**Kick-off: beginner's radio-controlled airplane**

Our starter range has cars and boats but nothing that flies. Shops and school clubs want a first airplane for people who have never held a transmitter. It has three channels: throttle, elevator and rudder. It should hold itself level when the sticks are let go. Plan for 100,000 a year.

**Size and mass.** Span 400 mm, flying mass under 40 g. It ships in our standard carton, 450 x 350 x 110 mm inside. The buyer may have to fit one thing, without tools.

**Flight.** Stall below 6 m/s, so that it flies in a sports hall or a calm park. Take-off run under 4 m on a smooth floor. At least 5 minutes at full throttle from one 3.7 V lithium cell, at about 6 W. Both control surfaces must move at least 15 degrees each way.

**Knocks.** It must take a 4 g pull-out and a 3 g landing on one wheel. Beginners fly into the floor: the propeller has to survive that, and the airplane has to fly again without tools. If something holds the propeller, the motor must stop within a second. Expect 5 to 40 °C and damp grass.

**Fits with.** Our 2.4 GHz transmitter, with 100 m of range, and our charging lead, which takes a two-pole plug of 2.0 mm pitch.

**Cost.** 11 dollars ex works for the airplane, without transmitter and charger.

**Shop.** We are a toy and hobby maker with our own tool room. In house or at regular suppliers we have stamping, turning, plastics and foam moulding, vacuum forming, wire and tube bending, die casting, cold heading, printing and die cutting, rubber, textiles, circuit boards and assembly lines. Small motors, servos, cells and connectors come from the usual trade sources.

## Design

**Slow flight at 40 g**

Stall speed sets the wing. With 400 mm of span and a 70 mm root chord, the area is about 254 cm². At 40 g and a lift coefficient of 0.8, the stall comes at √(2 x 0.39 / (1.225 x 0.0254 x 0.8)) = 5.6 m/s. A narrower wing would use up the margin.

Rudder and elevator are the only control surfaces, so the rudder must also roll the airplane. I put the wing on top and raise each side by 5.4 degrees.

I budget 33 g. A 4 g pull-out is then 1.3 N on the wing, and a 3 g landing 1 N on one wheel.

**A wing that weighs 4 g**

The wing holds about 0.11 litre. Expanded polypropylene beads charged to 35 g/l make that under 4 g, and they spring back after a knock. A solid plastic skin would be heavier and would crack. At this volume five foam mouldings make the airframe: two fuselage halves, wing, tailplane and fin. Short hinge webs apart, our bead moulding needs 3 mm walls, so the trailing edge is 3 mm thick and costs some drag.

The foam is soft. With a modulus near 5 MPa, an unbraced wing would bend up by centimetres in the pull-out. A carbon spar would cure that, but the dihedral needs a joint in it, and it is an extra part to embed. I use one moulded strut a side instead, a V of two 1.2 mm rods in glass-filled nylon that meets the wing 132 mm out. With the whole 1.3 N on one side at 100 mm, the strut pulls with about 3 N, or 1.3 MPa in its rods. It serves the cost aim too.

**Off the floor in 4 m**

A coreless brushed motor of 8.5 x 20 mm takes 1.5 A. Driving a 65 mm propeller directly is simplest. But at equal power, thrust goes with diameter to the power 2/3, so half the diameter gives only 0.63 of the thrust. I estimate 0.36 N standing from a 130 mm propeller geared 4 to 1. With 0.27 N as the mean over the run, 0.03 N of rolling drag, 40 g and lift-off at 6 m/s, the run is 3.0 m. Direct drive needs about 5 m. A brushless motor would do it ungeared, but its three-phase controller works against the 11 dollars.

A 9-tooth nylon pinion drives a 36-tooth acetal wheel, module 0.3, at 6.75 mm centres. The propeller needs 3.6 mN m steadily, so the motor gives 0.9; at the 7.5 mN m peak the teeth carry 7.5 / 5.4 = 1.4 N. One frame in glass-filled PBT, which hardly swells in the damp, holds motor and bearings. The shaft runs in two 1.5 x 4 x 1.2 ball bearings, 17.8 mm apart. The frame's lugs wedge into seats in the nose, which point the thrust 2 degrees down and right.

**A propeller that lets go**

A screwed propeller would pass the whole knock into its blades and the shaft. Mine sits on a short pyramid and is held by two sprung claws with sloped ledges. I estimate that 14 N pulls it straight off, while 0.7 N at a blade's tip levers it off. It snaps back on by hand. The spinner is soft foam.

**Moving the tail**

Elevator and rudder are moulded in one with tailplane and fin, and bend at a 0.5 mm web. That saves every hinge part. Two 1.3 g servos stand on the flight board and push 0.7 mm steel wires. A 6 mm arm at 30 degrees moves the rod 3 mm; the horn's hole is 9.5 mm below the hinge, so the elevator turns about 18 degrees. At its rated 10 mN m a servo gives 10 / 6 x 9.5 = 16 mN m at the hinge. I estimate the air load at under 2.

A stalled servo pushes with 18 / 6 = 3 N, and 3.5 N at full travel. An unsupported elevator rod of 137 mm would buckle at about 1.2 N. A former in the tail cone guides it near the middle, which raises that to about 4 N for the longer part. The trimming loop softens the rod somewhat, so a stall at full travel may still bow it. The rudder's rod has no such former and would bow sooner. Both stay open: the rudder's rod needs a guide in the right shell, and the elevator's a thicker wire.

**Wheels and a 110 mm carton**

The big propeller needs tall legs. From main tyres to fin tip the airplane is 132 mm high, too much for the carton. So the main gear is one bent 0.9 mm spring wire whose tongue clicks into a socket in the belly. Without it the height is 93 mm. This is the one thing the buyer fits.

On one wheel, 1 N at a 56 mm lever gives 780 MPa in the wire, against a yield of some 1300 in hard-drawn 301, and the wheel rises about 11 mm.

**Cell, board and leads**

A 180 mAh cell weighs about 5 g and goes under the front of the wing, to balance the tail. It lies in an open belly bay under a hook-and-loop strap. Its two-pole plug of 2.0 mm pitch fits our charging lead and is also the switch. The socket hangs on a free lead, so both can be pulled out of the belly and gripped.

One board carries radio, six-axis stabiliser and motor switch. Two wires run to the motor, two to the cell's socket and three to each servo. The aerial is 31 mm of wire, a quarter wave at 2.4 GHz. Air enters at the nose, passes the motor and leaves by the belly.

**Closing the airplane**

The drive is built on the bench: bearings, motor, pinion, shaft, clip. The pushrods go through their slots while the shells lie open. Drive, gear socket, tail wheel wire, strap, board and cell are laid in the left shell, and the right one is glued on. Tailplane and then fin follow; the fin's tab locks the tailplane. Servo arms are fitted through the cabin roof with the servos centred. Then come the cabin's windows, wing, struts, skylight, tail wheel, propeller and spinner.

The airframe has no screws. The bonds of wing and struts are slit to reach board and servos, and the nose seam to change the drive.

**Check against the brief**

- Span 400 mm: met.
- Under 40 g: met by the budget, 33 g; 35 g with the foam at its intended charge.
- Carton: met, 400 x 313 x 93 mm without main gear and with the propeller level.
- One thing to fit, no tools: met.
- Stall below 6 m/s: 5.6 at 40 g by calculation; to be tested.
- Run under 4 m: 3.0 m estimated, 3.1 m if both servos work all the way; to be tested.
- 5 minutes at full throttle: 0.18 Ah / 1.54 A = 7 minutes, or 0.18 / 1.79 = 6.0 with both servos always working. Met on rated capacity; with a cell at 5 °C and the cut-off at 3.1 V it isn't shown, and must be timed.
- About 6 W: met, 5.7 W with the servos at rest. While both servos work, the board's program trims the motor to 1.45 A, which still makes (1.45 + 0.30 + 0.04) x 3.7 = 6.6 W. It must trim to 1.43 A while one servo works and to 1.28 A while both do, for (1.28 + 0.30 + 0.04) x 3.7 = 6.0 W; that isn't in the model yet. If both then work for the whole take-off, thrust falls with the current and the run grows to 3.6 m, still to be timed.
- 15 degrees each way: met; elevator 17 and 20, rudder 22 and 24.
- Holding level: I estimate balance at 28 % of the chord and the neutral point at 43 %; to be tested.
- 4 g pull-out: the strut's 1.3 MPa is far below the 100 or so that damp glass-filled nylon bears; the glued pads are to be tested.
- 3 g on one wheel: the wire holds; the socket's glued seat in the soft foam is to be tested. The propeller clears the floor by 13 mm with the tail down but by only 6 to 7 mm level, before the legs give, so a hard level landing can strike it. The main gear wire needs longer legs.
- Propeller survives and flies again without tools: to be tested.
- Stop within a second: the board allows 3 A for 0.2 s, then cuts the motor after 0.5 s of blocked running; to be tested. At low throttle a held motor may never draw the 1.5 A that trips this, so the program needs a lower limit there.
- 100 m range, and 5 to 40 °C in the damp: to be tested.
- Transmitter band and charging plug: met in band, poles and pitch; radio protocol and plug polarity are still to be matched to yours.
- 11 dollars: not costed; a priced parts list for 100,000 a year is due before release. Foam hinges, struts instead of a spar, the brushed motor and a glued airframe serve it.

The foam's charge is the point to watch. Denser mouldings add more behind the balance point than ahead of it, and the balance moves aft.

design.py (build123d, millimetres) builds the pieces and their assembly, and ends with product, the parts list, where each made piece names the folder of its shop programs. Its other words: bodies: what moves as one, the first standing still; joins: how the copies of a body hold; joints: a tree, each at 0 in the pose drawn; loops: pins that close a linkage; couples: gears, screws, belts and cables; rolls: how it runs on the floor; cables: drawn only; order: each copy with the way it comes from, and how far; show: about six seconds of the product at work; along: threaded on before the wire is fixed; limbs: a latch, tab or flap that bends as part of its piece; yearly: how many are made in a year; spec: the ratings, loads, sizes and flows of such a product; turn: leaves its place by turning; drives: what moves each axis; balances: it walks, flies, swims or balances; tolerances: datums, sizes and fits that matter, by piece. Part 1 of 2:

FILE: design.py
"""Three-channel foam trainer airplane, 400 mm span: geared coreless motor, rudder and elevator."""

import functools
import math

from build123d import *

# Sizes are in the airplane's frame: x to the left wing, y aft, z up. POSE stands it on its wheels.


def tan(degrees):
    return math.tan(math.radians(degrees))


def sin(degrees):
    return math.sin(math.radians(degrees))


def cos(degrees):
    return math.cos(math.radians(degrees))


# ---------------------------------------------------------------- sizes

EPP, SPONGE = 35, 150  # g/l that the moulds are charged to: bead foam for the airframe, soft foam for tyres and spinner
DRAFT = 1.0  # foam mouldings
PLASTIC_DRAFT = 0.6
GRIP, RIB_GRIP, CAP_GRIP = 0.04, 0.03, 0.2  # interference in hard plastic, on the motor's ribs, and in an elastomer
GLUE_GAP = 0.1  # where a piece slides into foam

# Fuselage. Rows: y, half width, top, bottom, width and height of the top corner, radius of the bottom corner
CABIN_HALF, BELLY, BELLY_CORNER = 19.5, -21, 10
SCREEN_FOOT, SCREEN_SLOPE, SCREEN_RUN, SCREEN_CORNER = (-17.5, 19.5), 43, 17.2, 5
BROW_RADIUS, BROW_SLOPE, BROW_END, BROW_HALF = 5, 8, 7, 14.7
REAR_FOOT, REAR_SLOPE = (86, 19.8), 23
SCREEN_CORNER_HIGH = SCREEN_CORNER / cos(SCREEN_SLOPE)
NOSE = -60
COWL_ROWS = [
    (NOSE, 10, 8.5, -6.5, 5, 4.5, 7),
    (-59.3, 12.6, 11.2, -9, 6, 5.5, 8.8),
    (-57, 15, 13.8, -12.3, 7, 6.5, 11),
    (-52, 16.8, 15.6, -15.5, 7.5, 7.5, 12.5),
    (-42, 18.3, 17.2, -18.6, 7.5, 8, 12.5),
    (-30, 19.2, 18.5, -20.4, 6.5, 7.6, 11),
    (SCREEN_FOOT[0], CABIN_HALF, SCREEN_FOOT[1], BELLY, SCREEN_CORNER, SCREEN_CORNER_HIGH, BELLY_CORNER),
]
CABIN_ROWS = [  # under the wing and the rear window
    (30, CABIN_HALF, 34, BELLY, 4.5, 5, BELLY_CORNER),
    (50, CABIN_HALF, 33.5, -20.2, 3.8, 4, BELLY_CORNER),
    *[(y, half, REAR_FOOT[1] + (REAR_FOOT[0] - y) * tan(REAR_SLOPE), bottom, wide, high, BELLY_CORNER)
      for y, half, bottom, wide, high in ((59, 19.3, -19.5, 3.6, 4), (68, 19, -18.7, 3.6, 4.3), (REAR_FOOT[0], 17.8, -16.5, 6, 7))],
]
TAIL_ROWS = [
    CABIN_ROWS[-1],
    (106, 16, 18.7, -14.2, 7.5, 8, 8.8),
    (126, 14, 17.8, -12, 8, 8, 7.4),
    (146, 11.9, 16.8, -9.8, 7.2, 7, 6),
    (170, 9, 15.6, -7, 5.3, 5, 4.5),
    (188, 6.5, 14.8, -4.6, 3.6, 3.6, 3.6),
    (198, 4.5, 13.5, -2.5, 2.8, 3, 3),
]
NOSE_OPENING = 7.3  # radius at the cowl's face
DIMPLE_AT, DIMPLE = (-63, 3.2), [(7.8, 2.8), (17, 6.6)]  # dummy air inlet in each cheek: y and z of its axis; x, radius
DORSAL_ROWS = [(96, -0.2), (108, 0.1), (128, 1), (146, 1.6), (158, 1.4), (172, -0.2)]  # blend along the fin's root: y, height over the tail cone
DORSAL_HALF = (2.2, 5.4)  # at its crest and at its foot
FLOOR = -6.7  # cabin floor
CABIN_ROOM_ROWS = [  # walls of 3.4, thicker in the nose
    (-38, 14, 12.5, FLOOR, 6, 6, 2.5),
    (-27, 15.6, 14.5, FLOOR, 5, 6, 2.5),
    (-15, 16, 16.5, FLOOR, 4, 5, 2.5),
    (0, 16, 24, FLOOR, 2.5, 2.5, 2.5),
    (50, 16.1, 24.6, FLOOR, 2, 2, 2.5),
    (68, 15.8, 22, FLOOR, 2, 2, 2.5),
]
LEAD_ROOM_ROWS = [(44.5, 15.9, -1, -17.1, 2, 2, 6.8), (53, 15.9, -1, -16.8, 2, 2, 6.8), (62, 15.7, -1, -16, 2, 2, 6.8)]  # under the board
TAIL_ROOM_ROWS = [
    (71.5, 15.6, 22, -15.1, 2, 2.5, 6.8),
    (86, 14.6, 16.4, -13.3, 3, 3.8, 6.8),
    (106, 12.8, 13.3, -11, 3, 3, 5.6),
    (126, 10.8, 12.8, -8.8, 3.6, 3.6, 4.2),
    (154, 7.8, 11.4, -5.7, 2.6, 2.6, 2.5),
]
ROOF_OPENING = (13, 60, 13.5)  # from y, to y, half width; servo arms and plugs are reached by it
SEAM_PEGS, SEAM_PEG = [(-45, 11.3), (-26, -14.5), (2, 28.3), (66.7, -12.8), (183, 2.3)], (2.1, 1.3, 3)  # y, z; radius at foot and tip, length
SCOOP, SCOOP_HALF = [(-49, -22), (-42, -22), (-35, -9.5), (-43, -9.5)], 4  # cooling air from under the cowl to the motor's can
OUTLET = [(75, -12), (84, -12), (92, -20), (83, -20)]  # it leaves by the belly

# Wing. Stations: x, leading edge, trailing edge, height of the crest over the chord
SPAN, WING_Z, DIHEDRAL, INCIDENCE = 400, 29.3, 5.4, 2
LEADING, TRAILING, CREST_HIGH = -2, 68, 6.3
WING_STATIONS = [(0, LEADING, TRAILING, CREST_HIGH), (CABIN_HALF, LEADING, TRAILING, CREST_HIGH), (76, LEADING, TRAILING, CREST_HIGH), (120, 0, 65, 5.9), (185, 4.2, 56.6, 4.9)]
TIP_STATIONS = [WING_STATIONS[-1], (190, 5, 55.9, 4.8), (194, 7, 55.2, 4.6), (197, 10.5, 54, 4.2), (199, 16, 52, 3.6), (SPAN / 2, 23, 48.5, 3)]
CREST = 0.27  # share of the chord
TRAILING_THICK = 3
# Bezier points as shares of chord and crest height, up to the trailing edge and on from it
UPPER_NOSE, BACK = [(0, 0), (0, 0.42), (0.1, 1), (CREST, 1)], [(CREST, 1), ((1 + CREST) / 2, 1)]
LOWER_NOSE = [(0.06, -0.15), (0.02, -0.2), (0, -0.13), (0, 0)]
UNDERSIDE, UNDERCAMBER, FLAT_UNDER = (0.55, 0.28), 0.9, 3.6  # the underside arches by this share of the crest's height over FLAT_UNDER
SPAR_LINE, FLAP_LINE, AILERON_LINE = 0.31, 0.755, 0.81  # shares of the chord
LINES_FROM, FLAP_END, LINES_TO = 22, 100, 176
LINE_WIDE, LINE_DEEP = 1.1, 0.45
RIB_PITCH, RIB_WIDE, RIB_DEEP = 4, 2.2, 0.5
KEY_DEEP, KEY_LONG = 2.8, 6  # the wing's two keys in the cabin roof

# Tail
TAIL_THICK, TAIL_EDGE, TAIL_Z, ELEVATOR_Y = 3, 1.2, 10, 188
TAIL_OUTLINE = [(0, 155.5, 0), (69, 166, 5), (69.8, 198.5, 4), (13, 209.5, 2), (8.5, 198, 2), (0, 198, 0)]  # x, y, corner radius
TAIL_RIB_PITCH, TAIL_RIBS_FROM, TAIL_RIB_COUNT = 3.3, 21.5, 14
HINGE_WEB, HINGE_LAND, HINGE_FLANK = 0.5, 1.4, 15  # the web strains 8 % at full throw
JOINER, JOINER_BEND, JOINER_HALF, JOINER_FRONT, JOINER_BACK = 0.8, 1.6, 12.5, 5, 13  # wire under the elevator's bridge
RUDDER_FOOT, RUDDER_SWEEP = (189.5, 16), 29.5
FIN_OUTLINE = [(96, 4, 0), (96, 18.2, 0), (163, 24.5, 22), (200, 61.5, 3), (231.5, 59, 2.5), (209.5, RUDDER_FOOT[1], 2), (186.4, RUDDER_FOOT[1], 0), (186.4, 4, 0)]  # y, z, corner radius
FIN_TAB = (162, 178, 7)  # from y, to y, bottom
FIN_ROOT = [(106, 15.8), (FIN_TAB[0], 14.4), (FIN_TAB[0] + 0.3, FIN_TAB[2]), (FIN_TAB[1] - 0.3, FIN_TAB[2]), (FIN_TAB[1], 13.7), (190, 13.2)]
FIN_LINE = [(171, 20), (203.5, 57)]

# Horns, servos and pushrods
HORN_THICK, HORN_REACH, HORN_HOLE_AFT, HORN_FOOT_AFT, HORN_WIDE = 1, 11, 1.8, 6.3, 3.2
HORN_FOOT = (4, 6.6, 0.8)
HORN_LEAN = math.degrees(math.atan2(HORN_FOOT_AFT - HORN_HOLE_AFT, HORN_REACH))
ELEVATOR_HORN_X, RUDDER_HORN_UP = 16.5, 7.7
ROD, ROD_BEND, ROD_HOLE, BEND_IN = 0.7, 1.4, 0.8, 0.3  # each L-bend bears in the mouth of its hole, BEND_IN deep
KEEPER, KEEPER_LONG, KEEPER_PLAY = 2.2, 1.5, 0.1  # cap on each L-bend
TRIM_AT, TRIM_SIZE = {1: 178, -1: 170}, 3.8  # left: elevator, right: rudder
RUDDER_ROD_AIM, RUDDER_SLOT = (-8.4, TRIM_AT[-1], 17.7), (103, 166, 1.3, 2.7)  # from y, to y, width at each
ELEVATOR_SLOT, ELEVATOR_CHANNEL = (139, 160, 1.4), (122, 145, 1.7)  # from y, to y, half height
GUIDE, GUIDE_ROOM, GUIDE_FLANK = (112, 116), 1.1, 15  # former that steadies the elevator pushrod at its middle
SERVO_SIZE, SERVO_TURRET, SERVO_NOSE = (6.5, 15, 10), 1, 3.5  # case; its output stands SERVO_NOSE from the front
SERVO_X, SERVO_Y, SERVO_TRAVEL = 8.5, 53.5, 30
SPLINE, SPLINE_FLATS, SPLINE_HIGH, ARM_SCREW = 2.6, 2.1, 2.2, 1
ARM_REACH, ARM_THICK, ARM_HUB, ARM_HIGH, ARM_ROOF, ARM_LIFT = 6, 1, 4.6, 5.1, 0.8, 0.2  # the pushrods run above the splines

# Board, cell and plugs
BOARD_SIZE, BOARD_Y, BOARD_CORNER = (26, 44, 0.8), 44, 1.5
BOARD_Z = FLOOR - BOARD_SIZE[2]
SERVO_SOCKETS, MOTOR_SOCKET = [(8.5, -0.5), (-8.5, -0.5)], (8.8, -18)  # on the board
CELL_PADS_AT, AERIAL_PAD, LAMP_AT = [(-2, 3.8), (2, 3.8)], (-10.2, -6.4), (5.6, 1.6)
CELL_VOLTS, MOTOR_PEAK_AMPS, SERVO_AMPS, LOGIC_AMPS = 3.7, 3, 0.15, 0.04
CELL_SIZE, CELL_Y, CELL_TOP = (18, 30, 7), 3, -13
CELL_FRONT, CELL_BACK, CELL_BOTTOM = CELL_Y - CELL_SIZE[1] / 2, CELL_Y + CELL_SIZE[1] / 2, CELL_TOP - CELL_SIZE[2]
STRAP_WIDE, STRAP_THICK, STRAP_BACK, SHELF_TOP = 16, 0.8, 44.5, -9.5  # the strap covers cell and well; the shelf shuts both off from the board
CELL_STOP, WELL_END, WELL_HALF, CELL_SOCKET_Y = (3, 2.2), 41, 12, 24.9  # plug and socket are stowed in the well behind the stop
CELL_SOCKET, CELL_PLUG, CELL_PLUG_IN = (7.2, 8, 5.2), (5.8, 6.8, 4), 4.5  # PH, 2.0 pitch
SERVO_SOCKET, SERVO_PLUG, SERVO_PLUG_IN = (5, 2.9, 4.2), (4, 1.9, 5), 3  # JST SH, 1.0 pitch
MOTOR_SOCKET_SIZE, MOTOR_PLUG, MOTOR_PLUG_IN = (4.2, 4.5, 1.4), (3, 3.4, 1.2), 1.1  # Molex Pico-EZmate, 1.2 pitch

# Propeller drive. Its own frame has z forward along the shaft from the gear frame's front face, and y up
SHAFT_Z, DOWN_THRUST, RIGHT_THRUST, FRAME_SETBACK = 1.2, 2, 2, 7
MODULE, PINION_TEETH, SPUR_TEETH, SHIFT, BACKLASH = 0.3, 9, 36, 0.4, 0.08
CENTRES = MODULE * (PINION_TEETH + SPUR_TEETH) / 2
MOTOR, MOTOR_LONG, MOTOR_BOSS, MOTOR_SHAFT, MOTOR_SHAFT_OUT = 8.5, 20, 3, 1, 5  # 8520 coreless motor
KNURL, KNURL_LONG, KNURL_TEETH, PINION_GRIP = 1.06, 2.6, 10, 0.01  # on the motor's shaft
BEARING, BEARING_WIDE, BEARING_BORE = 4, 1.2, 1.5  # 681X
BEARING_RACE, BEARING_PLAY, BEARING_GRIP = 3.1, 0.01, 0.05  # the outer ring's bore, the radial play, and the seat's crush
CRUSH_RIB, CRUSH_RIBS = 0.1, 6  # radius and number of the round ribs in each bearing seat
FRAME_LONG, CRADLE_LONG, FRAME_WALL, FRAME_PLATE, PLATE_RING, RIB_HIGH = 19, 11, 0.9, 1, 3.4, 0.5
LUG_ROOT, LUG_REACH, LUG_LONG, LUG_THICK, LUG_DROP, LUG_TAPER = 6, 12.5, 10, 1.7, 3.4, (2.3, 5)  # degrees on its faces and its edges
SHAFT, SHAFT_LONG, SHAFT_TAIL, END_PLAY = 1.49, 30, 1.2, 0.15  # END_PLAY at collar and clip each
COLLAR, SPUR_SEAT, ADAPTER_SEAT = 2.6, 1.6, 1.4  # the shaft's steps
CLIP_GROOVE, CLIP_THICK, CLIP_OUTSIDE = 1.2, 0.3, 2.9  # DIN 6799 size 1.2
PINION_WIDE, SPUR_AT, SPUR_WIDE, SPUR_END = 3.2, 1, 2, 5
PINION_AT = MOTOR_SHAFT_OUT - FRAME_PLATE - PINION_WIDE  # pressed flush with the end of the motor's shaft
DRIVER, DRIVER_TAPER, DRIVER_PLAY = (3.6, 2.6, 1.5), 27, 0.04  # short pyramid that turns the propeller
CLAW_WIDE, CLAW_THICK, CLAW_PLAY, CLAW_PRELOAD = 3, 0.8, 0.05, 0.06
CLAW_ROOT, YOKE_THICK = 1.3, 1.5  # each claw thickens from its tip to the yoke
CATCH, CATCH_HIGH, CATCH_SLOPE = 0.4, 1.1, 50  # two ledges on the propeller's hub
PROP_SEAT, PROP_HUB, PROP_HUB_LONG, PROP_BORE, PROP_PITCH, PROP_ANGLE = 10, 6.2, 6.4, 3, 70, -3
BLADE_ROWS = [  # radius, chord, thickness
    (2.4, 3.6, 2), (7, 5.2, 1.8), (12, 8, 1.5), (18, 10.8, 1.3), (27, 12.8, 1.2), (36, 12.2, 1.1), (46, 10, 1.05), (56, 7.4, 1), (62.5, 5.6, 0.95), (65, 4, 0.9)]
BLADE_EDGE, ROOT_ANGLE = 0.7, 38
SPINNER, SPINNER_LONG, SPINNER_SLOT, SPINNER_SLOT_DEEP = 16, 19.6, 5, 6

# Struts: the root on the cabin side, and from there to the pads under the wing
STRUT_ROOT, STRUT_REACH, STRUT_RISE, STRUT_FORK = (CABIN_HALF, 25.5, -7.5), 112.5, 46.9, (2, 17)
STRUT_ROD, STRUT_SLEEVE, STRUT_PLATE = 1.2, (2.3, 7.5), (1, 9, 5.5)
STRUT_SLEEVE_FOOT = 0.5
STRUT_TAB = (3, 7, 1.6)  # flat, so that it clocks the strut in the cabin's side
PAD_FROM, PAD_TO, PAD_WIDE, PAD_THICK, SHOE = -4.5, 7.5, 6, 1, (2.2, 2.3)  # from the point that each rod aims at; width and depth of its shoe

# Landing gear
WIRE, WIRE_BEND, HUB_BORE = 0.9, 1.8, 1.1
TYRE, TAIL_TYRE, TYRE_WIDE, HUB_LONG, HUB_BARREL, HUB_FLANGE, HUB_FLANGE_THICK = 25.5, 20.5, 5.5, 4.4, 4, 8, 1.2
RETAINER, RETAINER_LONG, WHEEL_PLAY = 2.8, 1.8, 0.2
MAIN_AXLE, TAIL_AXLE = (61, -25.5, -57.8), (0, 188, -21)
TONGUE_HALF, TONGUE_Y, TONGUE_TOP, TONGUE_FOOT, KNEE = 4.2, -19.5, -14.5, -23, 6
TONGUE_SPREAD, SLOT_PLAY = 0.5, 0.1  # the slot squeezes each leg of the tongue in by 0.25, with about 7 N
SOCKET_WALL, SOCKET_FLANGE = 1.2, 2
LATCH_WIDE, LATCH_SLIT, LATCH_ROOT, LATCH_BARB = 2, 1, 1, 0.4  # sprung finger in the socket's rear wall
TAIL_LEG = [(WIRE / 2, y, z) for y, z in ((178, 0), (162, 0), (162, -10.5))]  # it lies wholly in the left shell; not steered

FILM = 0.2  # window patches
SKYLIGHT = (18, 50, 11)  # from y, to y, half width
QUARTER_LIGHT = [(10.4, 7), (10.4, 25.5)]
SIDE_WINDOW, SIDE_WINDOW_CORNER = [(14, 6.8), (33, 7), (46, 14), (46, 24), (14, 25.5)], 1.5
REAR_WINDOW, REAR_WINDOW_CORNER = [(15.2, 18.3), (12.3, 0.8)], 5  # half width, distance up the slope

# ---------------------------------------------------------------- places

WHEELBASE = Vector(TAIL_AXLE) - Vector(0, *MAIN_AXLE[1:])
STANCE = math.degrees(math.atan2(WHEELBASE.Z, WHEELBASE.Y) + math.asin((TYRE - TAIL_TYRE) / 2 / WHEELBASE.length))
POSE = Pos(0, 0, TYRE / 2 + MAIN_AXLE[1] * sin(STANCE) - MAIN_AXLE[2] * cos(STANCE)) * Rot(-STANCE, 0, 0)

PITCHED = Pos(0, NOSE, SHAFT_Z) * Rot(90 + DOWN_THRUST, 0, 0) * Pos(0, 0, -FRAME_SETBACK)
DRIVE = Pos(0, NOSE, SHAFT_Z) * Rot(0, 0, -RIGHT_THRUST) * Rot(90 + DOWN_THRUST, 0, 0) * Pos(0, 0, -FRAME_SETBACK)
MOTOR_AT = DRIVE * Pos(0, -CENTRES, -FRAME_PLATE)
PROP_AT = DRIVE * Pos(0, 0, PROP_SEAT) * Rot(0, 0, PROP_ANGLE)
SHAFT_END = -FRAME_LONG - SHAFT_TAIL
CLIP_AT = -FRAME_LONG - END_PLAY - CLIP_THICK

TAILPLANE_AT = Pos(0, ELEVATOR_Y, TAIL_Z)
FIN = Plane((0, *RUDDER_FOOT), x_dir=(0, -sin(RUDDER_SWEEP), -cos(RUDDER_SWEEP)), z_dir=(1, 0, 0))  # x down the hinge, y aft
ELEVATOR_HORN = TAILPLANE_AT * Pos(ELEVATOR_HORN_X, 0, TAIL_THICK / 2)
RUDDER_HORN = FIN.location * Pos(-RUDDER_HORN_UP, 0, TAIL_THICK / 2)
SCREEN = Plane((0, *SCREEN_FOOT), x_dir=(1, 0, 0), z_dir=(0, -sin(SCREEN_SLOPE), cos(SCREEN_SLOPE)))
REAR = Plane((0, *REAR_FOOT), x_dir=(-1, 0, 0), z_dir=(0, sin(REAR_SLOPE), cos(REAR_SLOPE)))
BOARD_AT = Pos(0, BOARD_Y, BOARD_Z)
ON_BOARD = BOARD_AT * Pos(0, 0, BOARD_SIZE[2])
SERVO_TOP = FLOOR + SERVO_SIZE[2] + SERVO_TURRET
ARM_Z = SERVO_TOP + ARM_HIGH - ARM_THICK / 2
SERVO_AT = {side: Pos(side * SERVO_X, SERVO_Y, FLOOR) for side in (1, -1)}  # left: elevator, right: rudder
OUTPUT_AT = {side: Pos(side * SERVO_X, SERVO_Y, SERVO_TOP) * Rot(0, 0, 90 + 90 * side) for side in (1, -1)}
ARM_HOLE = {side: Vector(side * (SERVO_X - ARM_REACH), SERVO_Y, ARM_Z) for side in (1, -1)}
HORN_HOLE = {side: (place * Pos(0, HORN_HOLE_AFT, -HORN_REACH)).position for side, place in ((1, ELEVATOR_HORN), (-1, RUDDER_HORN))}
HORN_PIN = {1: Vector(1, 0, 0), -1: -FIN.x_dir}  # the rear L-bends lie along the hinges
CELL_AT = Pos(0, CELL_Y, CELL_TOP - CELL_SIZE[2] / 2)
CELL_LINK = Pos(0, CELL_SOCKET_Y, CELL_BOTTOM + CELL_SOCKET[2] / 2) * Rot(-90, 0, 0)
WHEEL_AT = [Pos(*MAIN_AXLE) * Rot(0, 90, 0), Pos(-MAIN_AXLE[0], *MAIN_AXLE[1:]) * Rot(0, -90, 0), Pos(*TAIL_AXLE) * Rot(0, -90, 0)]
HUB_END = HUB_LONG - TYRE_WIDE / 2
AXLE_ROOT, AXLE_END = TYRE_WIDE / 2 + WIRE_BEND + 0.1, HUB_END + WHEEL_PLAY + RETAINER_LONG

# ---------------------------------------------------------------- helpers


def even(rows, count):
    """Rows at even steps, on curves that pass through the given ones and never overshoot them."""
    steps = [math.hypot(b[0] - a[0], max(abs(v - u) for u, v in zip(a[1:4], b[1:4]))) for a, b in zip(rows, rows[1:])]
    rates = [[(v - u) / h for u, v in zip(a, b)] for a, b, h in zip(rows, rows[1:], steps)]
    slopes = [rates[0], *([2 * p * q / (p + q) if p * q > 0 else 0 for p, q in zip(a, b)] for a, b in zip(rates, rates[1:])), rates[-1]]
    out = []
    for i in range(1, count - 1):
        s, k = i * sum(steps) / (count - 1), 0
        while s > steps[k]:
            s, k = s - steps[k], k + 1
        t, h = s / steps[k], steps[k]
        out.append([(1 + 2 * t) * (1 - t) ** 2 * a + t * (1 - t) ** 2 * h * p + t * t * (3 - 2 * t) * b + t * t * (t - 1) * h * q
                    for a, b, p, q in zip(rows[k], rows[k + 1], slopes[k], slopes[k + 1])])
    return [rows[0], *out, rows[-1]]


def outline(points):
    return Wire.make_polygon([Vector(p) for p in points])


def rounded(corners):
    """A face through corners (x, y, radius)."""
    face = Face(outline([c[:2] for c in corners]))
    for x, y, radius in corners:
        if radius:
            face = face.fillet_2d(radius, [face.vertices().sort_by_distance((x, y, 0))[0]])
    return face if face.normal_at().Z > 0 else -face


def rectangle(u0, u1, v0, v1):
    return [(u0, v0), (u1, v0), (u1, v1), (u0, v1)]


def grown(points, by):
    """A polygon with each side moved outward."""
    points = [Vector(p) for p in points]
    turn = math.copysign(1, sum(a.cross(b).Z for a, b in zip(points, points[1:] + points[:1])))
    normals = [(b - a).normalized().cross(Vector(0, 0, turn)) for a, b in zip(points, points[1:] + points[:1])]
    moved = [p + (m + n) * (by / (1 + m.dot(n))) for p, m, n in zip(points, normals[-1:] + normals, normals)]
    return [(p.X, p.Y) for p in moved]


def pocket(points, floor, mouth, draft=DRAFT):
    """A drafted pocket along x: the polygon (y, z) at its floor, wider toward its mouth."""
    wide = grown(points, abs(mouth - floor) * tan(draft))
    return Solid.make_loft([outline([(floor, *p) for p in points]), outline([(mouth, *p) for p in wide])], ruled=True)


def block(points, z0, z1, draft=DRAFT):
    """A drafted block along z: the polygon (x, y) at z0, wider toward z1."""
    wide = grown(points, abs(z1 - z0) * tan(draft))
    return Solid.make_loft([outline([(*p, z0) for p in points]), outline([(*p, z1) for p in wide])], ruled=True)


def turned(profile):
    """A solid about z from points (radius, z)."""
    return Solid.revolve(Face(outline([(r, 0, z) for r, z in profile])), 360, Axis.Z)


def slab(points, y0, y1):
    """A prism along y from the polygon (x, z)."""
    return Solid.extrude(Face(outline([(x, y0, z) for x, z in points])), (0, y1 - y0, 0))


def groove(points, wide, deep, up=(0, 0, 1)):
    """A V-groove along points of a surface."""
    points, up = [Vector(p) for p in points], Vector(up)
    across = (points[-1] - points[0]).cross(up).normalized() * wide
    return Solid.make_loft([outline([p - up * deep, p + across + up * deep, p - across + up * deep]) for p in points], ruled=True)


def bent_wire(points, diameter, radius):
    """Round wire through corner points, each corner bent to the radius."""
    points, edges = [Vector(p) for p in points], []
    here = points[0]
    for before, corner, after in zip(points, points[1:], points[2:]):
        come, go = (corner - before).normalized(), (after - corner).normalized()
        back = radius * tan(come.get_angle(go) / 2)
        edges += [Edge.make_line(here, corner - come * back), Edge.make_tangent_arc(corner - come * back, come, corner + go * back)]
        here = corner + go * back
    path = Wire([*edges, Edge.make_line(here, points[-1])])
    return Solid.sweep(Face(Wire.make_circle(diameter / 2, Plane(points[0], z_dir=points[1] - points[0]))), path)


def flatted(diameter, across):
    """A round with two flats."""
    with BuildSketch() as sketch:
        Circle(diameter / 2)
        Rectangle(2 * diameter, across, mode=Mode.INTERSECT)
    return sketch.sketch


def cap(outside, long, wire):
    """An elastomer cap that is pressed on a wire's end."""
    bore = (wire - CAP_GRIP) / 2
    with BuildPart() as ring:
        add(turned([(bore + 0.2, 0), (outside / 2, 0), (outside / 2 - 0.05, long - 0.3), (outside / 2 - 0.35, long), (bore, long), (bore, 0.25)]))
    return ring.part


BASE = (Align.CENTER, Align.CENTER, Align.MIN)

# ---------------------------------------------------------------- wing


def chord_level(x, y):
    return WING_Z + max(abs(x) - CABIN_HALF, 0) * tan(DIHEDRAL) - (y - LEADING) * tan(INCIDENCE)


def airfoil(x, leading, trailing, high):
    def spot(share, rise):
        y = leading + share * (trailing - leading)
        return Vector(x, y, chord_level(x, y) + rise * high)

    upper, lower = ((1, way * TRAILING_THICK / 2 / high) for way in (1, -1))
    arch = [(share, UNDERCAMBER * (1 - FLAT_UNDER / high)) for share in UNDERSIDE]
    curves = [[spot(*p) for p in curve] for curve in (UPPER_NOSE, [*BACK, upper], [upper, lower], [lower, *arch, LOWER_NOSE[0]], LOWER_NOSE)]
    return [Edge.make_bezier(*curve) if len(curve) > 2 else Edge.make_line(*curve) for curve in curves]


def wing_top(x, share):
    """The point of the upper face at a share of the chord, behind the crest."""
    inner, outer = next((a, b) for a, b in zip(WING_STATIONS, WING_STATIONS[1:]) if abs(x) <= b[0])
    _, leading, trailing, high = (u + (v - u) * (abs(x) - inner[0]) / (outer[0] - inner[0]) for u, v in zip(inner, outer))
    y = leading + share * (trailing - leading)
    return Vector(x, y, chord_level(x, y) + high - (high - TRAILING_THICK / 2) * ((share - CREST) / (1 - CREST)) ** 2)


def wing_grooves(side):
    """Spar, tip, flap and aileron lines, and the ribs of flap and aileron."""
    def spanwise(share, start, end):
        return [wing_top(side * x, share) for x in (start, *(s[0] for s in WING_STATIONS if start < s[0] < end), end)]

    def chordwise(x, start, steps):
        return [wing_top(side * x, start + (1.02 - start) * k / steps) for k in range(steps + 1)]

    lines = [spanwise(SPAR_LINE, LINES_FROM, LINES_TO), spanwise(FLAP_LINE, LINES_FROM, FLAP_END), spanwise(AILERON_LINE, FLAP_END, LINES_TO)]
    ends = [chordwise(LINES_FROM, FLAP_LINE - 0.02, 2), chordwise(FLAP_END, FLAP_LINE - 0.02, 2), chordwise(LINES_TO, SPAR_LINE - 0.02, 5)]
    ribs = [chordwise(x, (FLAP_LINE if x < FLAP_END else AILERON_LINE) + 0.02, 1)
            for x in (LINES_FROM + 3.5 + RIB_PITCH * k for k in range((LINES_TO - LINES_FROM) // RIB_PITCH)) if abs(x - FLAP_END) > 2]
    return [*(groove(p, LINE_WIDE, LINE_DEEP) for p in lines), *(groove(p, LINE_WIDE, LINE_DEEP + 0.1) for p in ends), *(groove(p, RIB_WIDE, RIB_DEEP) for p in ribs)]


def on_pad(along, up):
    """(x, z) in a strut's frame of a point of its pad, which follows the dihedral."""
    return STRUT_REACH + along, STRUT_RISE + along * tan(DIHEDRAL) + up


def pad_seats():
    """Recesses under the wing. A pad slides in from outboard, and lift draws it against the inboard wall.."""
    top, slide = PAD_THICK / 2, STRUT_TAB[0] + 0.5
    end = on_pad(PAD_TO + slide, top - slide * tan(DIHEDRAL))
    floor = [on_pad(PAD_FROM, top), on_pad(PAD_TO, top), end]
    section = [on_pad(PAD_FROM - 0.1, -2.5), *floor, (end[0] + 3, end[1] - 3)]
    root, half = Pos(*STRUT_ROOT), PAD_WIDE / 2 + GLUE_GAP
    return [sided(slab(section, way * STRUT_FORK[1] - half, way * STRUT_FORK[1] + half).moved(root), side) for side in (1, -1) for way in (1, -1)]


@functools.cache
def wing_body():
    stations = [*((-x, *rest) for x, *rest in WING_STATIONS[:0:-1]), *WING_STATIONS[1:]]
    start, end, half = ROOF_OPENING
    with BuildPart() as wing:
        add(Solid.make_loft([Wire(airfoil(*s)) for s in stations], ruled=True))
        for side in (1, -1):
            add(Solid.make_loft([Wire(airfoil(side * x, *rest)) for x, *rest in even(TIP_STATIONS, 9)]))
        # keys that locate it in the cabin roof
        for front in (start + 0.2, end - 0.2 - KEY_LONG):
            level = chord_level(0, front)
            add(block(rectangle(-half + 0.2, half - 0.2, front, front + KEY_LONG), level - KEY_DEEP, level + 1.8))
        # notch for the windscreen's brow
        add(block(rectangle(-BROW_HALF, BROW_HALF, LEADING - 5, BROW_END), WING_Z - 3, WING_Z + 8, 0), mode=Mode.SUBTRACT)
        add(wing_grooves(1) + wing_grooves(-1), mode=Mode.SUBTRACT)
    return wing.part


def make_wing():
    with BuildPart() as wing:
        add(wing_body())
        add(pad_seats(), mode=Mode.SUBTRACT)
    return wing.part


# ---------------------------------------------------------------- tail surfaces


def hinge_grooves(reach):
    """Two V-grooves along x that leave the hinge's web."""
    mouth = HINGE_LAND / 2 + (TAIL_THICK - HINGE_WEB / 2) * tan(HINGE_FLANK)
    section = [(-HINGE_LAND / 2, HINGE_WEB / 2), (HINGE_LAND / 2, HINGE_WEB / 2), (mouth, TAIL_THICK), (-mouth, TAIL_THICK)]
    return [pocket([(y, way * z) for y, z in section], -reach, reach, 0) for way in (1, -1)]


def horn_slot(x):
    """The slot that a horn's slanted blade passes through."""
    half = HORN_WIDE / 2 + 0.1
    return block(rectangle(x - HORN_THICK / 2 - 0.02, x + HORN_THICK / 2 + 0.02, HORN_FOOT_AFT - half - TAIL_THICK * tan(HORN_LEAN), HORN_FOOT_AFT + half), -TAIL_THICK, TAIL_THICK, 0)


def joiner_points():
    level = JOINER / 2 + 0.1 - TAIL_THICK / 2
    return [(side * JOINER_HALF, y, level) for side, y in ((1, JOINER_BACK), (1, JOINER_FRONT), (-1, JOINER_FRONT), (-1, JOINER_BACK))]


def make_elevator_joiner():
    """Carries the horn's torque across to the right half.."""
    with BuildPart() as joiner:
        add(bent_wire(joiner_points(), JOINER, JOINER_BEND))
    return joiner.part


def joiner_groove():
    def wall(out):
        return [(JOINER_HALF + out, JOINER_FRONT - out, JOINER_BEND + out), (JOINER_HALF + out, JOINER_BACK + 0.3, 0)]

    half = [*wall(JOINER / 2 + 0.1), *wall(-JOINER / 2 - 0.1)[::-1]]
    plan = rounded([*half, *((-x, y, radius) for x, y, radius in half[::-1])])
    return Solid.extrude(plan.moved(Pos(0, 0, JOINER + 0.12 - TAIL_THICK / 2)), (0, 0, -TAIL_THICK))


@functools.cache
def make_tailplane():
    """Tailplane and elevator in one; the origin is the middle of the hinge."""
    half = [(x, y - ELEVATOR_Y, radius) for x, y, radius in TAIL_OUTLINE]
    corners = [(0, half[0][1], 30), *half[1:-1], *((-x, y, radius) for x, y, radius in half[-2:0:-1])]
    ribs = [side * (TAIL_RIBS_FROM + TAIL_RIB_PITCH * k) for side in (1, -1) for k in range(TAIL_RIB_COUNT)]
    ribs += [-TAIL_RIBS_FROM + TAIL_RIB_PITCH * k for k in (1, 2)]
    with BuildPart() as tail:
        extrude(rounded(corners), TAIL_THICK / 2, both=True)
        fillet(tail.edges().group_by(Axis.Z)[0] + tail.edges().group_by(Axis.Z)[-1], TAIL_EDGE)
        add(hinge_grooves(80), mode=Mode.SUBTRACT)
        add([groove([(x, 2, TAIL_THICK / 2), (x, 25, TAIL_THICK / 2)], RIB_WIDE - 0.4, LINE_DEEP) for x in ribs], mode=Mode.SUBTRACT)
        add([horn_slot(ELEVATOR_HORN_X), joiner_groove()], mode=Mode.SUBTRACT)
        # slot for the fin's tab
        tab = rectangle(-TAIL_THICK / 2, TAIL_THICK / 2, FIN_TAB[0] - ELEVATOR_Y, FIN_TAB[1] - ELEVATOR_Y)
        add(block(grown(tab, GLUE_GAP), -TAIL_THICK, TAIL_THICK, 0), mode=Mode.SUBTRACT)
    return tail.part


def on_fin(y, z):
    spot = FIN.to_local_coords(Vector(0, y, z))
    return spot.X, spot.Y


@functools.cache
def make_fin():
    """Fin and rudder in one; the hinge lies along x."""
    above_root = [*FIN_ROOT, (240, FIN_ROOT[-1][1]), (240, 70), (FIN_ROOT[0][0], 70)]
    with BuildPart() as fin:
        extrude(rounded([(*on_fin(y, z), radius) for y, z, radius in FIN_OUTLINE]), TAIL_THICK / 2, both=True)
        rims = fin.edges().group_by(Axis.Z)[0] + fin.edges().group_by(Axis.Z)[-1]
        fillet(rims, TAIL_EDGE)
        add(block([on_fin(*p) for p in above_root], -TAIL_THICK, TAIL_THICK, 0), mode=Mode.INTERSECT)
        add(hinge_grooves(70), mode=Mode.SUBTRACT)
        add([groove([(*on_fin(*p), way * TAIL_THICK / 2) for p in FIN_LINE], LINE_WIDE, LINE_DEEP - 0.1, (0, 0, way)) for way in (1, -1)], mode=Mode.SUBTRACT)
        add(horn_slot(-RUDDER_HORN_UP), mode=Mode.SUBTRACT)
    return fin.part


@functools.cache
def make_horn():
    """Its foot lies on z = 0; the blade goes through the foam and leans toward the hinge at y = 0."""
    with BuildPart() as horn:
        with BuildSketch(Plane.YZ):
            tip = HORN_WIDE / 2 * cos(HORN_LEAN) - 0.2
            with BuildLine():
                front, back = ((HORN_HOLE_AFT + way * tip * cos(HORN_LEAN), -HORN_REACH - way * tip * sin(HORN_LEAN)) for way in (-1, 1))
                Polyline(front, (HORN_FOOT_AFT - HORN_WIDE / 2, 0), (HORN_FOOT_AFT + HORN_WIDE / 2, 0), back)
                ThreePointArc(back, (HORN_HOLE_AFT - tip * sin(HORN_LEAN), -HORN_REACH - tip * cos(HORN_LEAN)), front)
            make_face()
            with Locations((HORN_HOLE_AFT, -HORN_REACH)):
                Circle(ROD_HOLE / 2, mode=Mode.SUBTRACT)
        extrude(amount=HORN_THICK / 2, both=True)
        with BuildSketch(), Locations((0, HORN_FOOT_AFT - 0.6)):
            RectangleRounded(*HORN_FOOT[:2], 0.6)
        extrude(amount=HORN_FOOT[2])
    return horn.part


# ---------------------------------------------------------------- pushrods and servos


def rod_pins(side):
    """A pushrod's two L-bends, in servo arm and horn: the corner, and the seat of the keeper beyond the hole."""
    def bend(hole, pin, thick, other):
        corner = hole - pin * (thick / 2 + ROD_BEND * tan(pin.get_angle(hole - other) / 2) - BEND_IN)
        return corner, Plane(hole + pin * (thick / 2 + KEEPER_PLAY), z_dir=pin)

    return bend(ARM_HOLE[side], Vector(0, 0, 1), ARM_THICK, HORN_HOLE[side]), bend(HORN_HOLE[side], HORN_PIN[side], HORN_THICK, ARM_HOLE[side])


def rod_run(side):
    """The ends of a pushrod's long straight."""
    (start, _), (end, _) = rod_pins(side)
    return start, end if side > 0 else Vector(RUDDER_ROD_AIM)


def rod_at(side, y):
    start, end = rod_run(side)
    return start + (end - start) * ((y - start.Y) / (end.Y - start.Y))


def rod_points(side):
    """L-bend at the servo arm, long run, trimming loop, L-bend at the horn. The loop lies in the plane of the slot that it passes."""
    (start, front), (end, rear) = rod_pins(side)
    along = (rod_run(side)[1] - start).normalized()
    loop = along.cross(Vector(0, 0, 1) if side > 0 else Vector(-1, 0, 0)).normalized() * TRIM_SIZE
    trim = rod_at(side, TRIM_AT[side])
    head, tail = (seat.from_local_coords((0, 0, KEEPER_LONG)) for seat in (front, rear))
    return [head, start, trim, trim + loop, trim + loop + along * TRIM_SIZE, trim + along * TRIM_SIZE, end, tail]


def make_elevator_pushrod():
    with BuildPart() as rod:
        add(bent_wire(rod_points(1), ROD, ROD_BEND))
    return rod.part


def make_rudder_pushrod():
    with BuildPart() as rod:
        add(bent_wire(rod_points(-1), ROD, ROD_BEND))
    return rod.part


def make_rod_keeper():
    return cap(KEEPER, KEEPER_LONG, ROD)


def make_servo_case():
    wide, long, high = SERVO_SIZE
    with BuildPart() as case:
        with BuildSketch(), Locations((0, long / 2 - SERVO_NOSE)):
            RectangleRounded(wide, long, 0.8)
        extrude(amount=high)
        with Locations((0, 0, high)):
            Cylinder(wide / 2 - 0.3, SERVO_TURRET, align=BASE)
            with Locations((0, 3.6)):
                Cylinder(1.7, SERVO_TURRET * 0.6, align=BASE)
        with Locations((0, 0, high + SERVO_TURRET)):
            Hole(SPLINE / 2 + 0.03, 4)
    return case.part


def make_servo_output():
    with BuildPart() as output:
        with Locations((0, 0, -3.95)):
            Cylinder(SPLINE / 2, 3.95, align=BASE)
        extrude(flatted(SPLINE, SPLINE_FLATS), SPLINE_HIGH)
        with Locations((0, 0, SPLINE_HIGH)):
            Hole(ARM_SCREW / 2, 3.2)
    return output.part


def make_servo_arm():
    with BuildPart() as arm:
        with BuildSketch(Plane.XY.offset(ARM_HIGH - ARM_THICK)):
            with BuildLine():
                Polyline((ARM_REACH, 1.3), (0, 1.9), (0, -1.9), (ARM_REACH, -1.3))
                ThreePointArc((ARM_REACH, -1.3), (ARM_REACH + 1.3, 0), (ARM_REACH, 1.3))
            make_face()
        extrude(amount=ARM_THICK)
        with Locations((0, 0, ARM_LIFT)):
            Cone(ARM_HUB / 2 - ARM_HIGH * tan(PLASTIC_DRAFT), ARM_HUB / 2, ARM_HIGH - ARM_LIFT, align=BASE)
        extrude(flatted(SPLINE + 0.04, SPLINE_FLATS + 0.04), SPLINE_HIGH, mode=Mode.SUBTRACT)
        with Locations((0, 0, ARM_HIGH)):
            CounterBoreHole(ARM_SCREW / 2 + 0.1, ARM_SCREW + 0.3, ARM_HIGH - SPLINE_HIGH - ARM_ROOF)
        with Locations(Plane((ARM_REACH, 0, ARM_HIGH - ARM_THICK), z_dir=(0, 0, -1))):
            CounterSinkHole(ROD_HOLE / 2, ROD_HOLE / 2 + 0.1, counter_sink_angle=90)
    return arm.part


def make_arm_screw():
    with BuildPart() as screw:
        Cylinder(ARM_SCREW, 0.7, align=BASE)
        fillet(screw.edges().sort_by(Axis.Z)[-1], 0.35)
        with Locations((0, 0, -3)):
            Cylinder(ARM_SCREW / 2, 3, align=BASE)
        with Locations((0, 0, 0.7)), PolarLocations(0, 2, angular_range=180):
            Box(1.1, 0.25, 0.8, mode=Mode.SUBTRACT)
    return screw.part


# ---------------------------------------------------------------- fuselage


def half_section(y, half, top, bottom, wide, high, corner, lean=0.0):
    """Half a frame of the fuselage: crowned top and bottom for the draft, round corners, a flat side."""
    def spot(x, z):
        return Vector(x, y + lean * x, z)

    def bend(level, way, wide, high):
        start = level - way * (half - wide) * tan(DRAFT)
        end, pull = start - way * high, 0.55
        return [spot(half - wide, start), spot(half - wide + pull * wide, start - way * pull * wide * tan(DRAFT)), spot(half, end + way * pull * high), spot(half, end)]

    upper, lower = bend(top, 1, wide, high), bend(bottom, -1, corner, corner)[::-1]
    return Wire([Edge.make_line(spot(0, top), upper[0]), Edge.make_bezier(*upper), Edge.make_line(upper[-1], lower[0]),
                 Edge.make_bezier(*lower), Edge.make_line(lower[-1], spot(0, bottom)), Edge.make_line(spot(0, bottom), spot(0, top))])


def screen_line(y):
    """Height of windscreen and brow on the centre line."""
    centre = SCREEN.from_local_coords((0, SCREEN_RUN, -BROW_RADIUS))
    if y < centre.Y - BROW_RADIUS * sin(SCREEN_SLOPE):
        return SCREEN_FOOT[1] + (y - SCREEN_FOOT[0]) * tan(SCREEN_SLOPE)
    if y < centre.Y - BROW_RADIUS * sin(BROW_SLOPE):
        return centre.Z + math.sqrt(BROW_RADIUS ** 2 - (y - centre.Y) ** 2)
    return centre.Z + BROW_RADIUS / cos(BROW_SLOPE) + (y - centre.Y) * tan(BROW_SLOPE)


def sided(solid, side):
    return solid if side > 0 else solid.mirror(Plane.YZ)


def dorsal_blend():
    """The hollow-flanked ridge that fairs the fin's root into the tail cone."""
    def section(y, high):
        a, b = next((a, b) for a, b in zip(TAIL_ROWS, TAIL_ROWS[1:]) if y <= b[0])
        level, (crest, foot) = a[2] + (b[2] - a[2]) * (y - a[0]) / (b[0] - a[0]), DORSAL_HALF
        flank = [Vector(x, y, level + z) for x, z in ((crest, high), (crest + 0.9, 0.15 * high - 0.15), (foot, -0.45))]
        rest = [flank[-1], *(Vector(x, y, level + z) for x, z in ((foot, -1.5), (0, -1.5), (0, high + crest * tan(DRAFT)))), flank[0]]
        return Wire([Edge.make_bezier(*flank), *(Edge.make_line(p, q) for p, q in zip(rest, rest[1:]))])

    return Solid.make_loft([section(*row) for row in even(DORSAL_ROWS, 12)])


@functools.cache
def skin(side):
    """Half the fuselage as a solid: cowl, windscreen, cabin and tail cone."""
    if side < 0:
        return sided(skin(1), side)
    places = [SCREEN_FOOT[0] + (BROW_END - SCREEN_FOOT[0]) * k / 16 for k in range(17)]
    screen = [(y, CABIN_HALF, screen_line(y), *COWL_ROWS[-1][3:]) for y in places]
    runs = [even(COWL_ROWS, 22), screen, even([screen[-1], *CABIN_ROWS], 22), even(TAIL_ROWS, 12)]
    first, *rest = (Solid.make_loft([half_section(*row) for row in rows]) for rows in runs)
    return first.fuse(*rest).fuse(dorsal_blend()).solid()


def room(rows, count):
    """A hollow of the fuselage; its end walls lean for the draft."""
    return Solid.make_loft([half_section(*row, tan(DRAFT) * (1 - 2 * k / (count - 1))) for k, row in enumerate(even(rows, count))])


def gear_socket_size():
    return 2 * (TONGUE_HALF + WIRE / 2 + SOCKET_WALL), WIRE + 2 * SOCKET_WALL, TONGUE_TOP + WIRE / 2 + SOCKET_WALL - BELLY


def tail_wire_points():
    x, y, z = TAIL_AXLE
    return [*TAIL_LEG, (x + AXLE_ROOT, y - 13, z + 6), (x + AXLE_ROOT, y, z), (x - AXLE_END, y, z)]


def elevator_channel(start, end, half):
    a, b = rod_at(1, start), rod_at(1, end)
    return [(a.Y, a.Z - half), (b.Y, b.Z - half), (b.Y, b.Z + half), (a.Y, a.Z + half)]


def rudder_slot(top=20):
    """The slot in the right shell's back that the rudder pushrod leaves by; a slide forms it from above."""
    (start, end, narrow, wide), out = RUDDER_SLOT, -0.9
    floor = [rod_at(-1, y) + Vector(x, 0, -2.4) for x, y in ((out, start), (out + narrow, start), (out + wide, end), (out, end))]
    mouth = grown([(p.X, p.Y) for p in floor], (top - floor[0].Z) * tan(DRAFT))
    return Solid.make_loft([outline(floor), outline([(*p, top) for p in mouth])], ruled=True)


def guide_section(x, play=0.0):
    """(y, z) of the V-notch in the left former at x; the right former's tongue fills it up to the pushrod."""
    rod = rod_at(1, sum(GUIDE) / 2) + Vector(0.2, 0, 0.2)
    half = GUIDE_ROOM + (rod.X + GUIDE_ROOM - x) * tan(GUIDE_FLANK) - play
    return rod, rectangle(*GUIDE, rod.Z - half, rod.Z + half)


def seam_pegs(play=0.0):
    """Cones that stand on the right shell and draw the halves into line.."""
    foot, tip, long = SEAM_PEG
    return [Solid.make_cone(foot + play, tip + play, long + 4 * play, Plane((0, y, z), z_dir=(1, 0, 0))) for y, z in SEAM_PEGS]


def shell_keys(side):
    """What stands across the seam: the right shell's pegs, and the tongue that closes the pushrod's guide."""
    if side > 0:
        return []
    tip = guide_section(0)[0].X - GUIDE_ROOM
    ends = [outline([(x, *p) for p in grown(guide_section(x, GLUE_GAP)[1], -0.4 - x * tan(DRAFT))]) for x in (0, tip)]
    return [*seam_pegs(), Solid.make_loft(ends, ruled=True)]


def cell_bay():
    """Bay and well, and the strap's way round the shelf, its stop for the cell and its rear wall."""
    half, stop, (stop_long, stop_deep) = CELL_SIZE[0] / 2 + 0.3, CELL_BACK + 0.2, CELL_STOP
    shelf = [(CELL_FRONT, SHELF_TOP), (STRAP_BACK, SHELF_TOP), (STRAP_BACK, CELL_BOTTOM), (WELL_END, CELL_BOTTOM), (WELL_END, CELL_TOP),
             (stop + stop_long, CELL_TOP), (stop + stop_long, CELL_TOP - stop_deep), (stop, CELL_TOP - stop_deep), (stop, CELL_TOP), (CELL_FRONT, CELL_TOP)]
    bay = pocket(rectangle(CELL_FRONT - STRAP_THICK - 0.6, STRAP_BACK + STRAP_THICK + 1.8, BELLY - 2, FLOOR + 1.5), half, -1)
    well = pocket(rectangle(stop + stop_long + 0.4, WELL_END - 0.3, BELLY - 2, CELL_TOP - 0.3), WELL_HALF, -1)
    return [bay.cut(pocket(shelf, half + 0.5, -2, -DRAFT)), well]

@functools.cache
def shell_hollows(side):
    """What the core forms: all of it opens toward the centre seam.."""
    def sunk(points, deep, draft=DRAFT):
        return pocket(points, deep, -1, draft)

    wide, long, high = gear_socket_size()
    socket = rectangle(TONGUE_Y - long / 2, TONGUE_Y + long / 2, BELLY - 2, BELLY + high)
    flange = rectangle(TONGUE_Y - long / 2 - 0.3, TONGUE_Y + long / 2 + 0.3, BELLY + high - SOCKET_WALL, BELLY + high + 0.1)
    spur, cradle, motor_end = MODULE * SPUR_TEETH / 2 + 1.3, MOTOR / 2 + 2.6, -FRAME_PLATE - MOTOR_LONG - 2.5
    rod, notch = guide_section(0)
    former = pocket(rectangle(*GUIDE, BELLY, 30 if side > 0 else notch[-1][1]), -2, 20)  # the rudder pushrod passes over the right one
    hollows = [
        room(CABIN_ROOM_ROWS, 20),
        *room(TAIL_ROOM_ROWS, 9).cut(former).solids(),
        sunk(rectangle(66, 74, -5.5, 14), 9),  # way for pushrods, aerial and air through the cabin's rear wall
        sunk(rectangle(*ROOF_OPENING[:2], 18, 40), ROOF_OPENING[2]),
        # room round spur gear and bearing tube, and round pinion and motor
        PITCHED * turned([(0, 9), (2 * NOSE_OPENING - spur, 9), (spur, 5), (spur, -0.2), (4.6, -0.6), (4.8, -20), (0, -20)]).rotate(Axis.Z, 180),
        PITCHED * Pos(0, -CENTRES, 0) * turned([(0, 4.8), (2.6, 4.6), (2.8, 0.9), (cradle, 0.5), (cradle, motor_end), (0, motor_end - 0.2)]).rotate(Axis.Z, 180),
        sunk(socket, wide / 2),
        sunk(flange, wide / 2 + SOCKET_FLANGE + 0.1),
        sunk(grown(flange, 0.02), 1.2, 25),  # lead-in
        *cell_bay(),
        sunk(SCOOP, SCOOP_HALF),
        sunk(OUTLET, SCOOP_HALF),
        room(LEAD_ROOM_ROWS, 4),
        sunk(rectangle(BOARD_Y - BOARD_SIZE[1] / 2 - 0.3, BOARD_Y + BOARD_SIZE[1] / 2 + 0.3, BOARD_Z, FLOOR + 2.5), BOARD_SIZE[0] / 2 + 0.3, 3),
        sunk([*FIN_ROOT, (FIN_ROOT[-1][0], 30), (FIN_ROOT[0][0], 30)], TAIL_THICK / 2 + GLUE_GAP),
    ]
    if side > 0:
        (_, back, level), (_, front, _), (_, _, foot) = TAIL_LEG
        half, knee = WIRE / 2 + 0.05, WIRE_BEND - 0.4
        anchor = [(back + 0.3, level + half), (front - half, level + half), (front - half, foot), (front + half, foot),
                  (front + half, level - knee), (front + knee, level - half), (back + 0.3, level - half)]
        floor = rod.X + GUIDE_ROOM
        hollows += [
            sunk(elevator_channel(*ELEVATOR_CHANNEL), 11.3),
            sunk([(y + math.copysign(2, y - rod.Y), z) for y, z in guide_section(floor)[1]], floor, GUIDE_FLANK),
            sunk(anchor, WIRE + 0.02),
            *seam_pegs(0.05),
        ]
    else:
        hollows.append(sunk(rectangle(WELL_END - 1, STRAP_BACK + 3, CELL_BOTTOM + 3.2, CELL_TOP - 0.7), WELL_HALF - 0.3))  # the socket's lead passes beside the strap
    # each lug wedges in a seat of its own shape, which sets the thrust line down and to the right
    return [*(sided(h, side) for h in hollows), DRIVE * sided(lug(-2), side)]


@functools.cache
def shell_seats(side):
    """What the cavity forms: wing saddle, tailplane slot, elevator relief, strut slot, cheek dimple and pushrod exit."""
    under = airfoil(-1, LEADING, TRAILING, CREST_HIGH)[3:]
    nose, edge = under[1] @ 1, under[0] @ 0
    rim = [nose, nose + Vector(0, 0, 12), edge + Vector(0, 0, 14), edge]
    saddle = Solid.extrude(Face(Wire([*under, *(Edge.make_line(a, b) for a, b in zip(rim, rim[1:]))])), (30, 0, 0))
    saddle = saddle.cut(block(rectangle(-2, BROW_HALF, LEADING - 5, BROW_END - 0.05), WING_Z - 5, WING_Z + 20, 0))
    top, bottom, hinge = TAIL_Z + TAIL_THICK / 2 + GLUE_GAP, TAIL_Z - TAIL_THICK / 2, ELEVATOR_Y - 1.4
    tail_slot = [(TAIL_OUTLINE[0][1], top), (TAIL_OUTLINE[0][1], bottom), (hinge, bottom), (hinge + 15, bottom - 15 * tan(26)), (hinge + 15, 20), (hinge - 3, 20), (hinge, top)]
    (_, y, z), (deep, long, high) = STRUT_ROOT, STRUT_TAB
    strut_slot = pocket(rectangle(y - long / 2, y + long / 2, z - high / 2, z + high / 2), CABIN_HALF - deep - 0.2, CABIN_HALF + 2)
    (inner, small), (outer, large) = DIMPLE
    dimple = Solid.make_cone(small, large, outer - inner, Plane((inner, *DIMPLE_AT), x_dir=(0, -1, 0), z_dir=(1, 0, 0)))
    seats = [sided(s, side) for s in (saddle, pocket(tail_slot, -1, 20, 0), strut_slot, dimple)]
    return [*seats, pocket(elevator_channel(*ELEVATOR_SLOT), 7, 20)] if side > 0 else seats


@functools.cache
def shell(side):
    with BuildPart() as half:
        add(skin(side))
        for feature in (*shell_seats(side), *shell_hollows(side)):
            add(feature, mode=Mode.SUBTRACT)
        if side < 0:
            add(rudder_slot(), mode=Mode.SUBTRACT)
            add(shell_keys(side))
    return half.part


def make_left_shell():
    return shell(1)


def make_right_shell():
    return shell(-1)


# ---------------------------------------------------------------- window patches


def quarter_light():
    """The side pane of the windscreen as (distance up the slope, depth below the front pane)."""
    corners = [SCREEN.to_local_coords(Vector(0, *p)) for p in QUARTER_LIGHT]
    return [(0.3, SCREEN_CORNER), *((c.Y, -c.Z) for c in corners), (SCREEN_RUN - 0.3, SCREEN_CORNER)]


def brow_run():
    """Length of the windscreen's flat top."""
    centre = SCREEN.from_local_coords((0, SCREEN_RUN, -BROW_RADIUS))
    return (BROW_END - 0.3 - centre.Y + BROW_RADIUS * sin(BROW_SLOPE)) / cos(BROW_SLOPE)


def make_windscreen():
    """Film wrapped round the cabin's corners and over the brow; the origin is the middle of its lower edge."""
    flat, turn = CABIN_HALF - SCREEN_CORNER, SCREEN_SLOPE - BROW_SLOPE
    pane = quarter_light()
    start, end = pane[0][0], pane[-1][0]
    with BuildPart() as film:
        extrude(Face(outline([(flat, start, 0), (flat, end, 0), (flat, end, FILM), (flat, start, FILM)])), flat, dir=(-1, 0, 0))
        revolve(Face(outline([(flat, start, 0), (flat, end, 0), (flat, end, FILM), (flat, start, FILM)])), Axis((flat, 0, -SCREEN_CORNER), (0, 1, 0)), 90)
        extrude(Face(outline([(CABIN_HALF, up, -deep) for up, deep in pane])), FILM, dir=(1, 0, 0))
        mirror(about=Plane.YZ)
        top = Face(outline([(x, SCREEN_RUN, z) for x, z in rectangle(-flat + 0.3, flat - 0.3, 0, FILM)]))
        brow = Axis((0, SCREEN_RUN, -BROW_RADIUS), (-1, 0, 0))
        extrude(top, SCREEN_RUN - end, dir=(0, -1, 0))
        revolve(top, brow, turn)
        extrude(top.rotate(brow, turn), brow_run(), dir=(0, cos(turn), -sin(turn)))
    return film.part


def make_side_window():
    with BuildPart() as film:
        extrude(rounded([(*p, SIDE_WINDOW_CORNER) for p in SIDE_WINDOW]), FILM)
    return film.part


def rear_window_corners():
    (top_half, top), (foot_half, foot) = REAR_WINDOW
    return [(foot_half, foot, REAR_WINDOW_CORNER), (top_half, top, 1), (-top_half, top, 1), (-foot_half, foot, REAR_WINDOW_CORNER)]


def make_rear_window():
    with BuildPart() as film:
        extrude(rounded(rear_window_corners()), FILM)
    return film.part


def skylight_arc():
    start, end, half = SKYLIGHT
    return Edge.make_three_point_arc(*(wing_top(0, (y - LEADING) / (TRAILING - LEADING)) for y in (start, (start + end) / 2, end)))


def make_skylight():
    arc, half = skylight_arc(), SKYLIGHT[2]
    centre, foot = arc.arc_center, arc @ 0
    out = (foot - centre).normalized() * FILM
    with BuildPart() as film:
        edge = Face(outline([foot + Vector(x, 0, 0) + out * k for x, k in rectangle(-half, half, 0, 1)]))
        revolve(edge, Axis(centre, (-1, 0, 0)), math.degrees(arc.length / arc.radius))
    return film.part


# ---------------------------------------------------------------- struts and landing gear


@functools.cache
def make_strut():
    """A V of two rods; the origin is the middle of the root plate, on the cabin's side."""
    thick, long, high = STRUT_PLATE
    with BuildPart() as strut:
        with BuildSketch(Plane.YZ):
            RectangleRounded(long, high, 1.2)
        extrude(amount=thick)
        deep, tab_long, tab_high = STRUT_TAB
        tab = rectangle(-tab_long / 2, tab_long / 2, -tab_high / 2, tab_high / 2)
        add(Solid.make_loft([outline([(x, *p) for p in grown(tab, less)]) for x, less in ((0, 0), (0.6 - deep, 0), (-deep, -0.25))], ruled=True))
        pad = [on_pad(*p) for p in rectangle(PAD_FROM, PAD_TO, -PAD_THICK / 2, PAD_THICK / 2)]
        shoe = [on_pad(PAD_FROM, 0), on_pad(PAD_FROM, -SHOE[1]), on_pad(PAD_TO / 2, 0)]
        for way in (1, -1):
            root, head = Vector(STRUT_SLEEVE_FOOT, way * STRUT_FORK[0], 0), Vector(STRUT_REACH, way * STRUT_FORK[1], STRUT_RISE)
            with Locations(Plane(root, z_dir=head - root)):
                Cylinder(STRUT_ROD / 2, (head - root).length + PAD_FROM + 1, align=BASE)
                Cylinder(STRUT_SLEEVE[0] / 2, STRUT_SLEEVE[1], align=BASE)
            # pad in the wing's underside
            add(slab(pad, head.Y - PAD_WIDE / 2, head.Y + PAD_WIDE / 2))
            add(slab(shoe, head.Y - way * 0.5 - SHOE[0] / 2, head.Y - way * 0.5 + SHOE[0] / 2))
    return strut.part


def main_gear_points():
    x, y, z = MAIN_AXLE
    half = [(TONGUE_HALF, TONGUE_Y, TONGUE_TOP), (TONGUE_HALF + TONGUE_SPREAD, TONGUE_Y, TONGUE_FOOT), (x - AXLE_ROOT, y, z + KNEE), (x - AXLE_ROOT, y, z), (x + AXLE_END, y, z)]
    return [*((-x, y, z) for x, y, z in half[::-1]), *half]


def make_main_gear_wire():
    with BuildPart() as wire:
        add(bent_wire(main_gear_points(), WIRE, WIRE_BEND))
    return wire.part


def make_tail_wheel_wire():
    with BuildPart() as wire:
        add(bent_wire(tail_wire_points(), WIRE, WIRE_BEND))
    return wire.part


def gear_slot():
    """The slot that the main gear's tongue springs apart in, with its lead-in."""
    half, thick, deep = TONGUE_HALF + WIRE / 2 + SLOT_PLAY / 2, WIRE / 2 + SLOT_PLAY / 2, gear_socket_size()[2] - SOCKET_WALL
    slot = rectangle(-half, half, -thick, thick)
    return Solid.make_loft([outline([(*p, z) for p in grown(slot, more)]) for z, more in ((0, 0.3), (0.6, 0.05), (deep, 0))], ruled=True)


def latch_tip():
    """(y, z) of the barb's edge; its back, at 45 degrees, touches the tongue's cross bar."""
    y = (WIRE + SLOT_PLAY) / 2 - LATCH_BARB
    return y, TONGUE_TOP - BELLY + y - WIRE / 2 / sin(45)
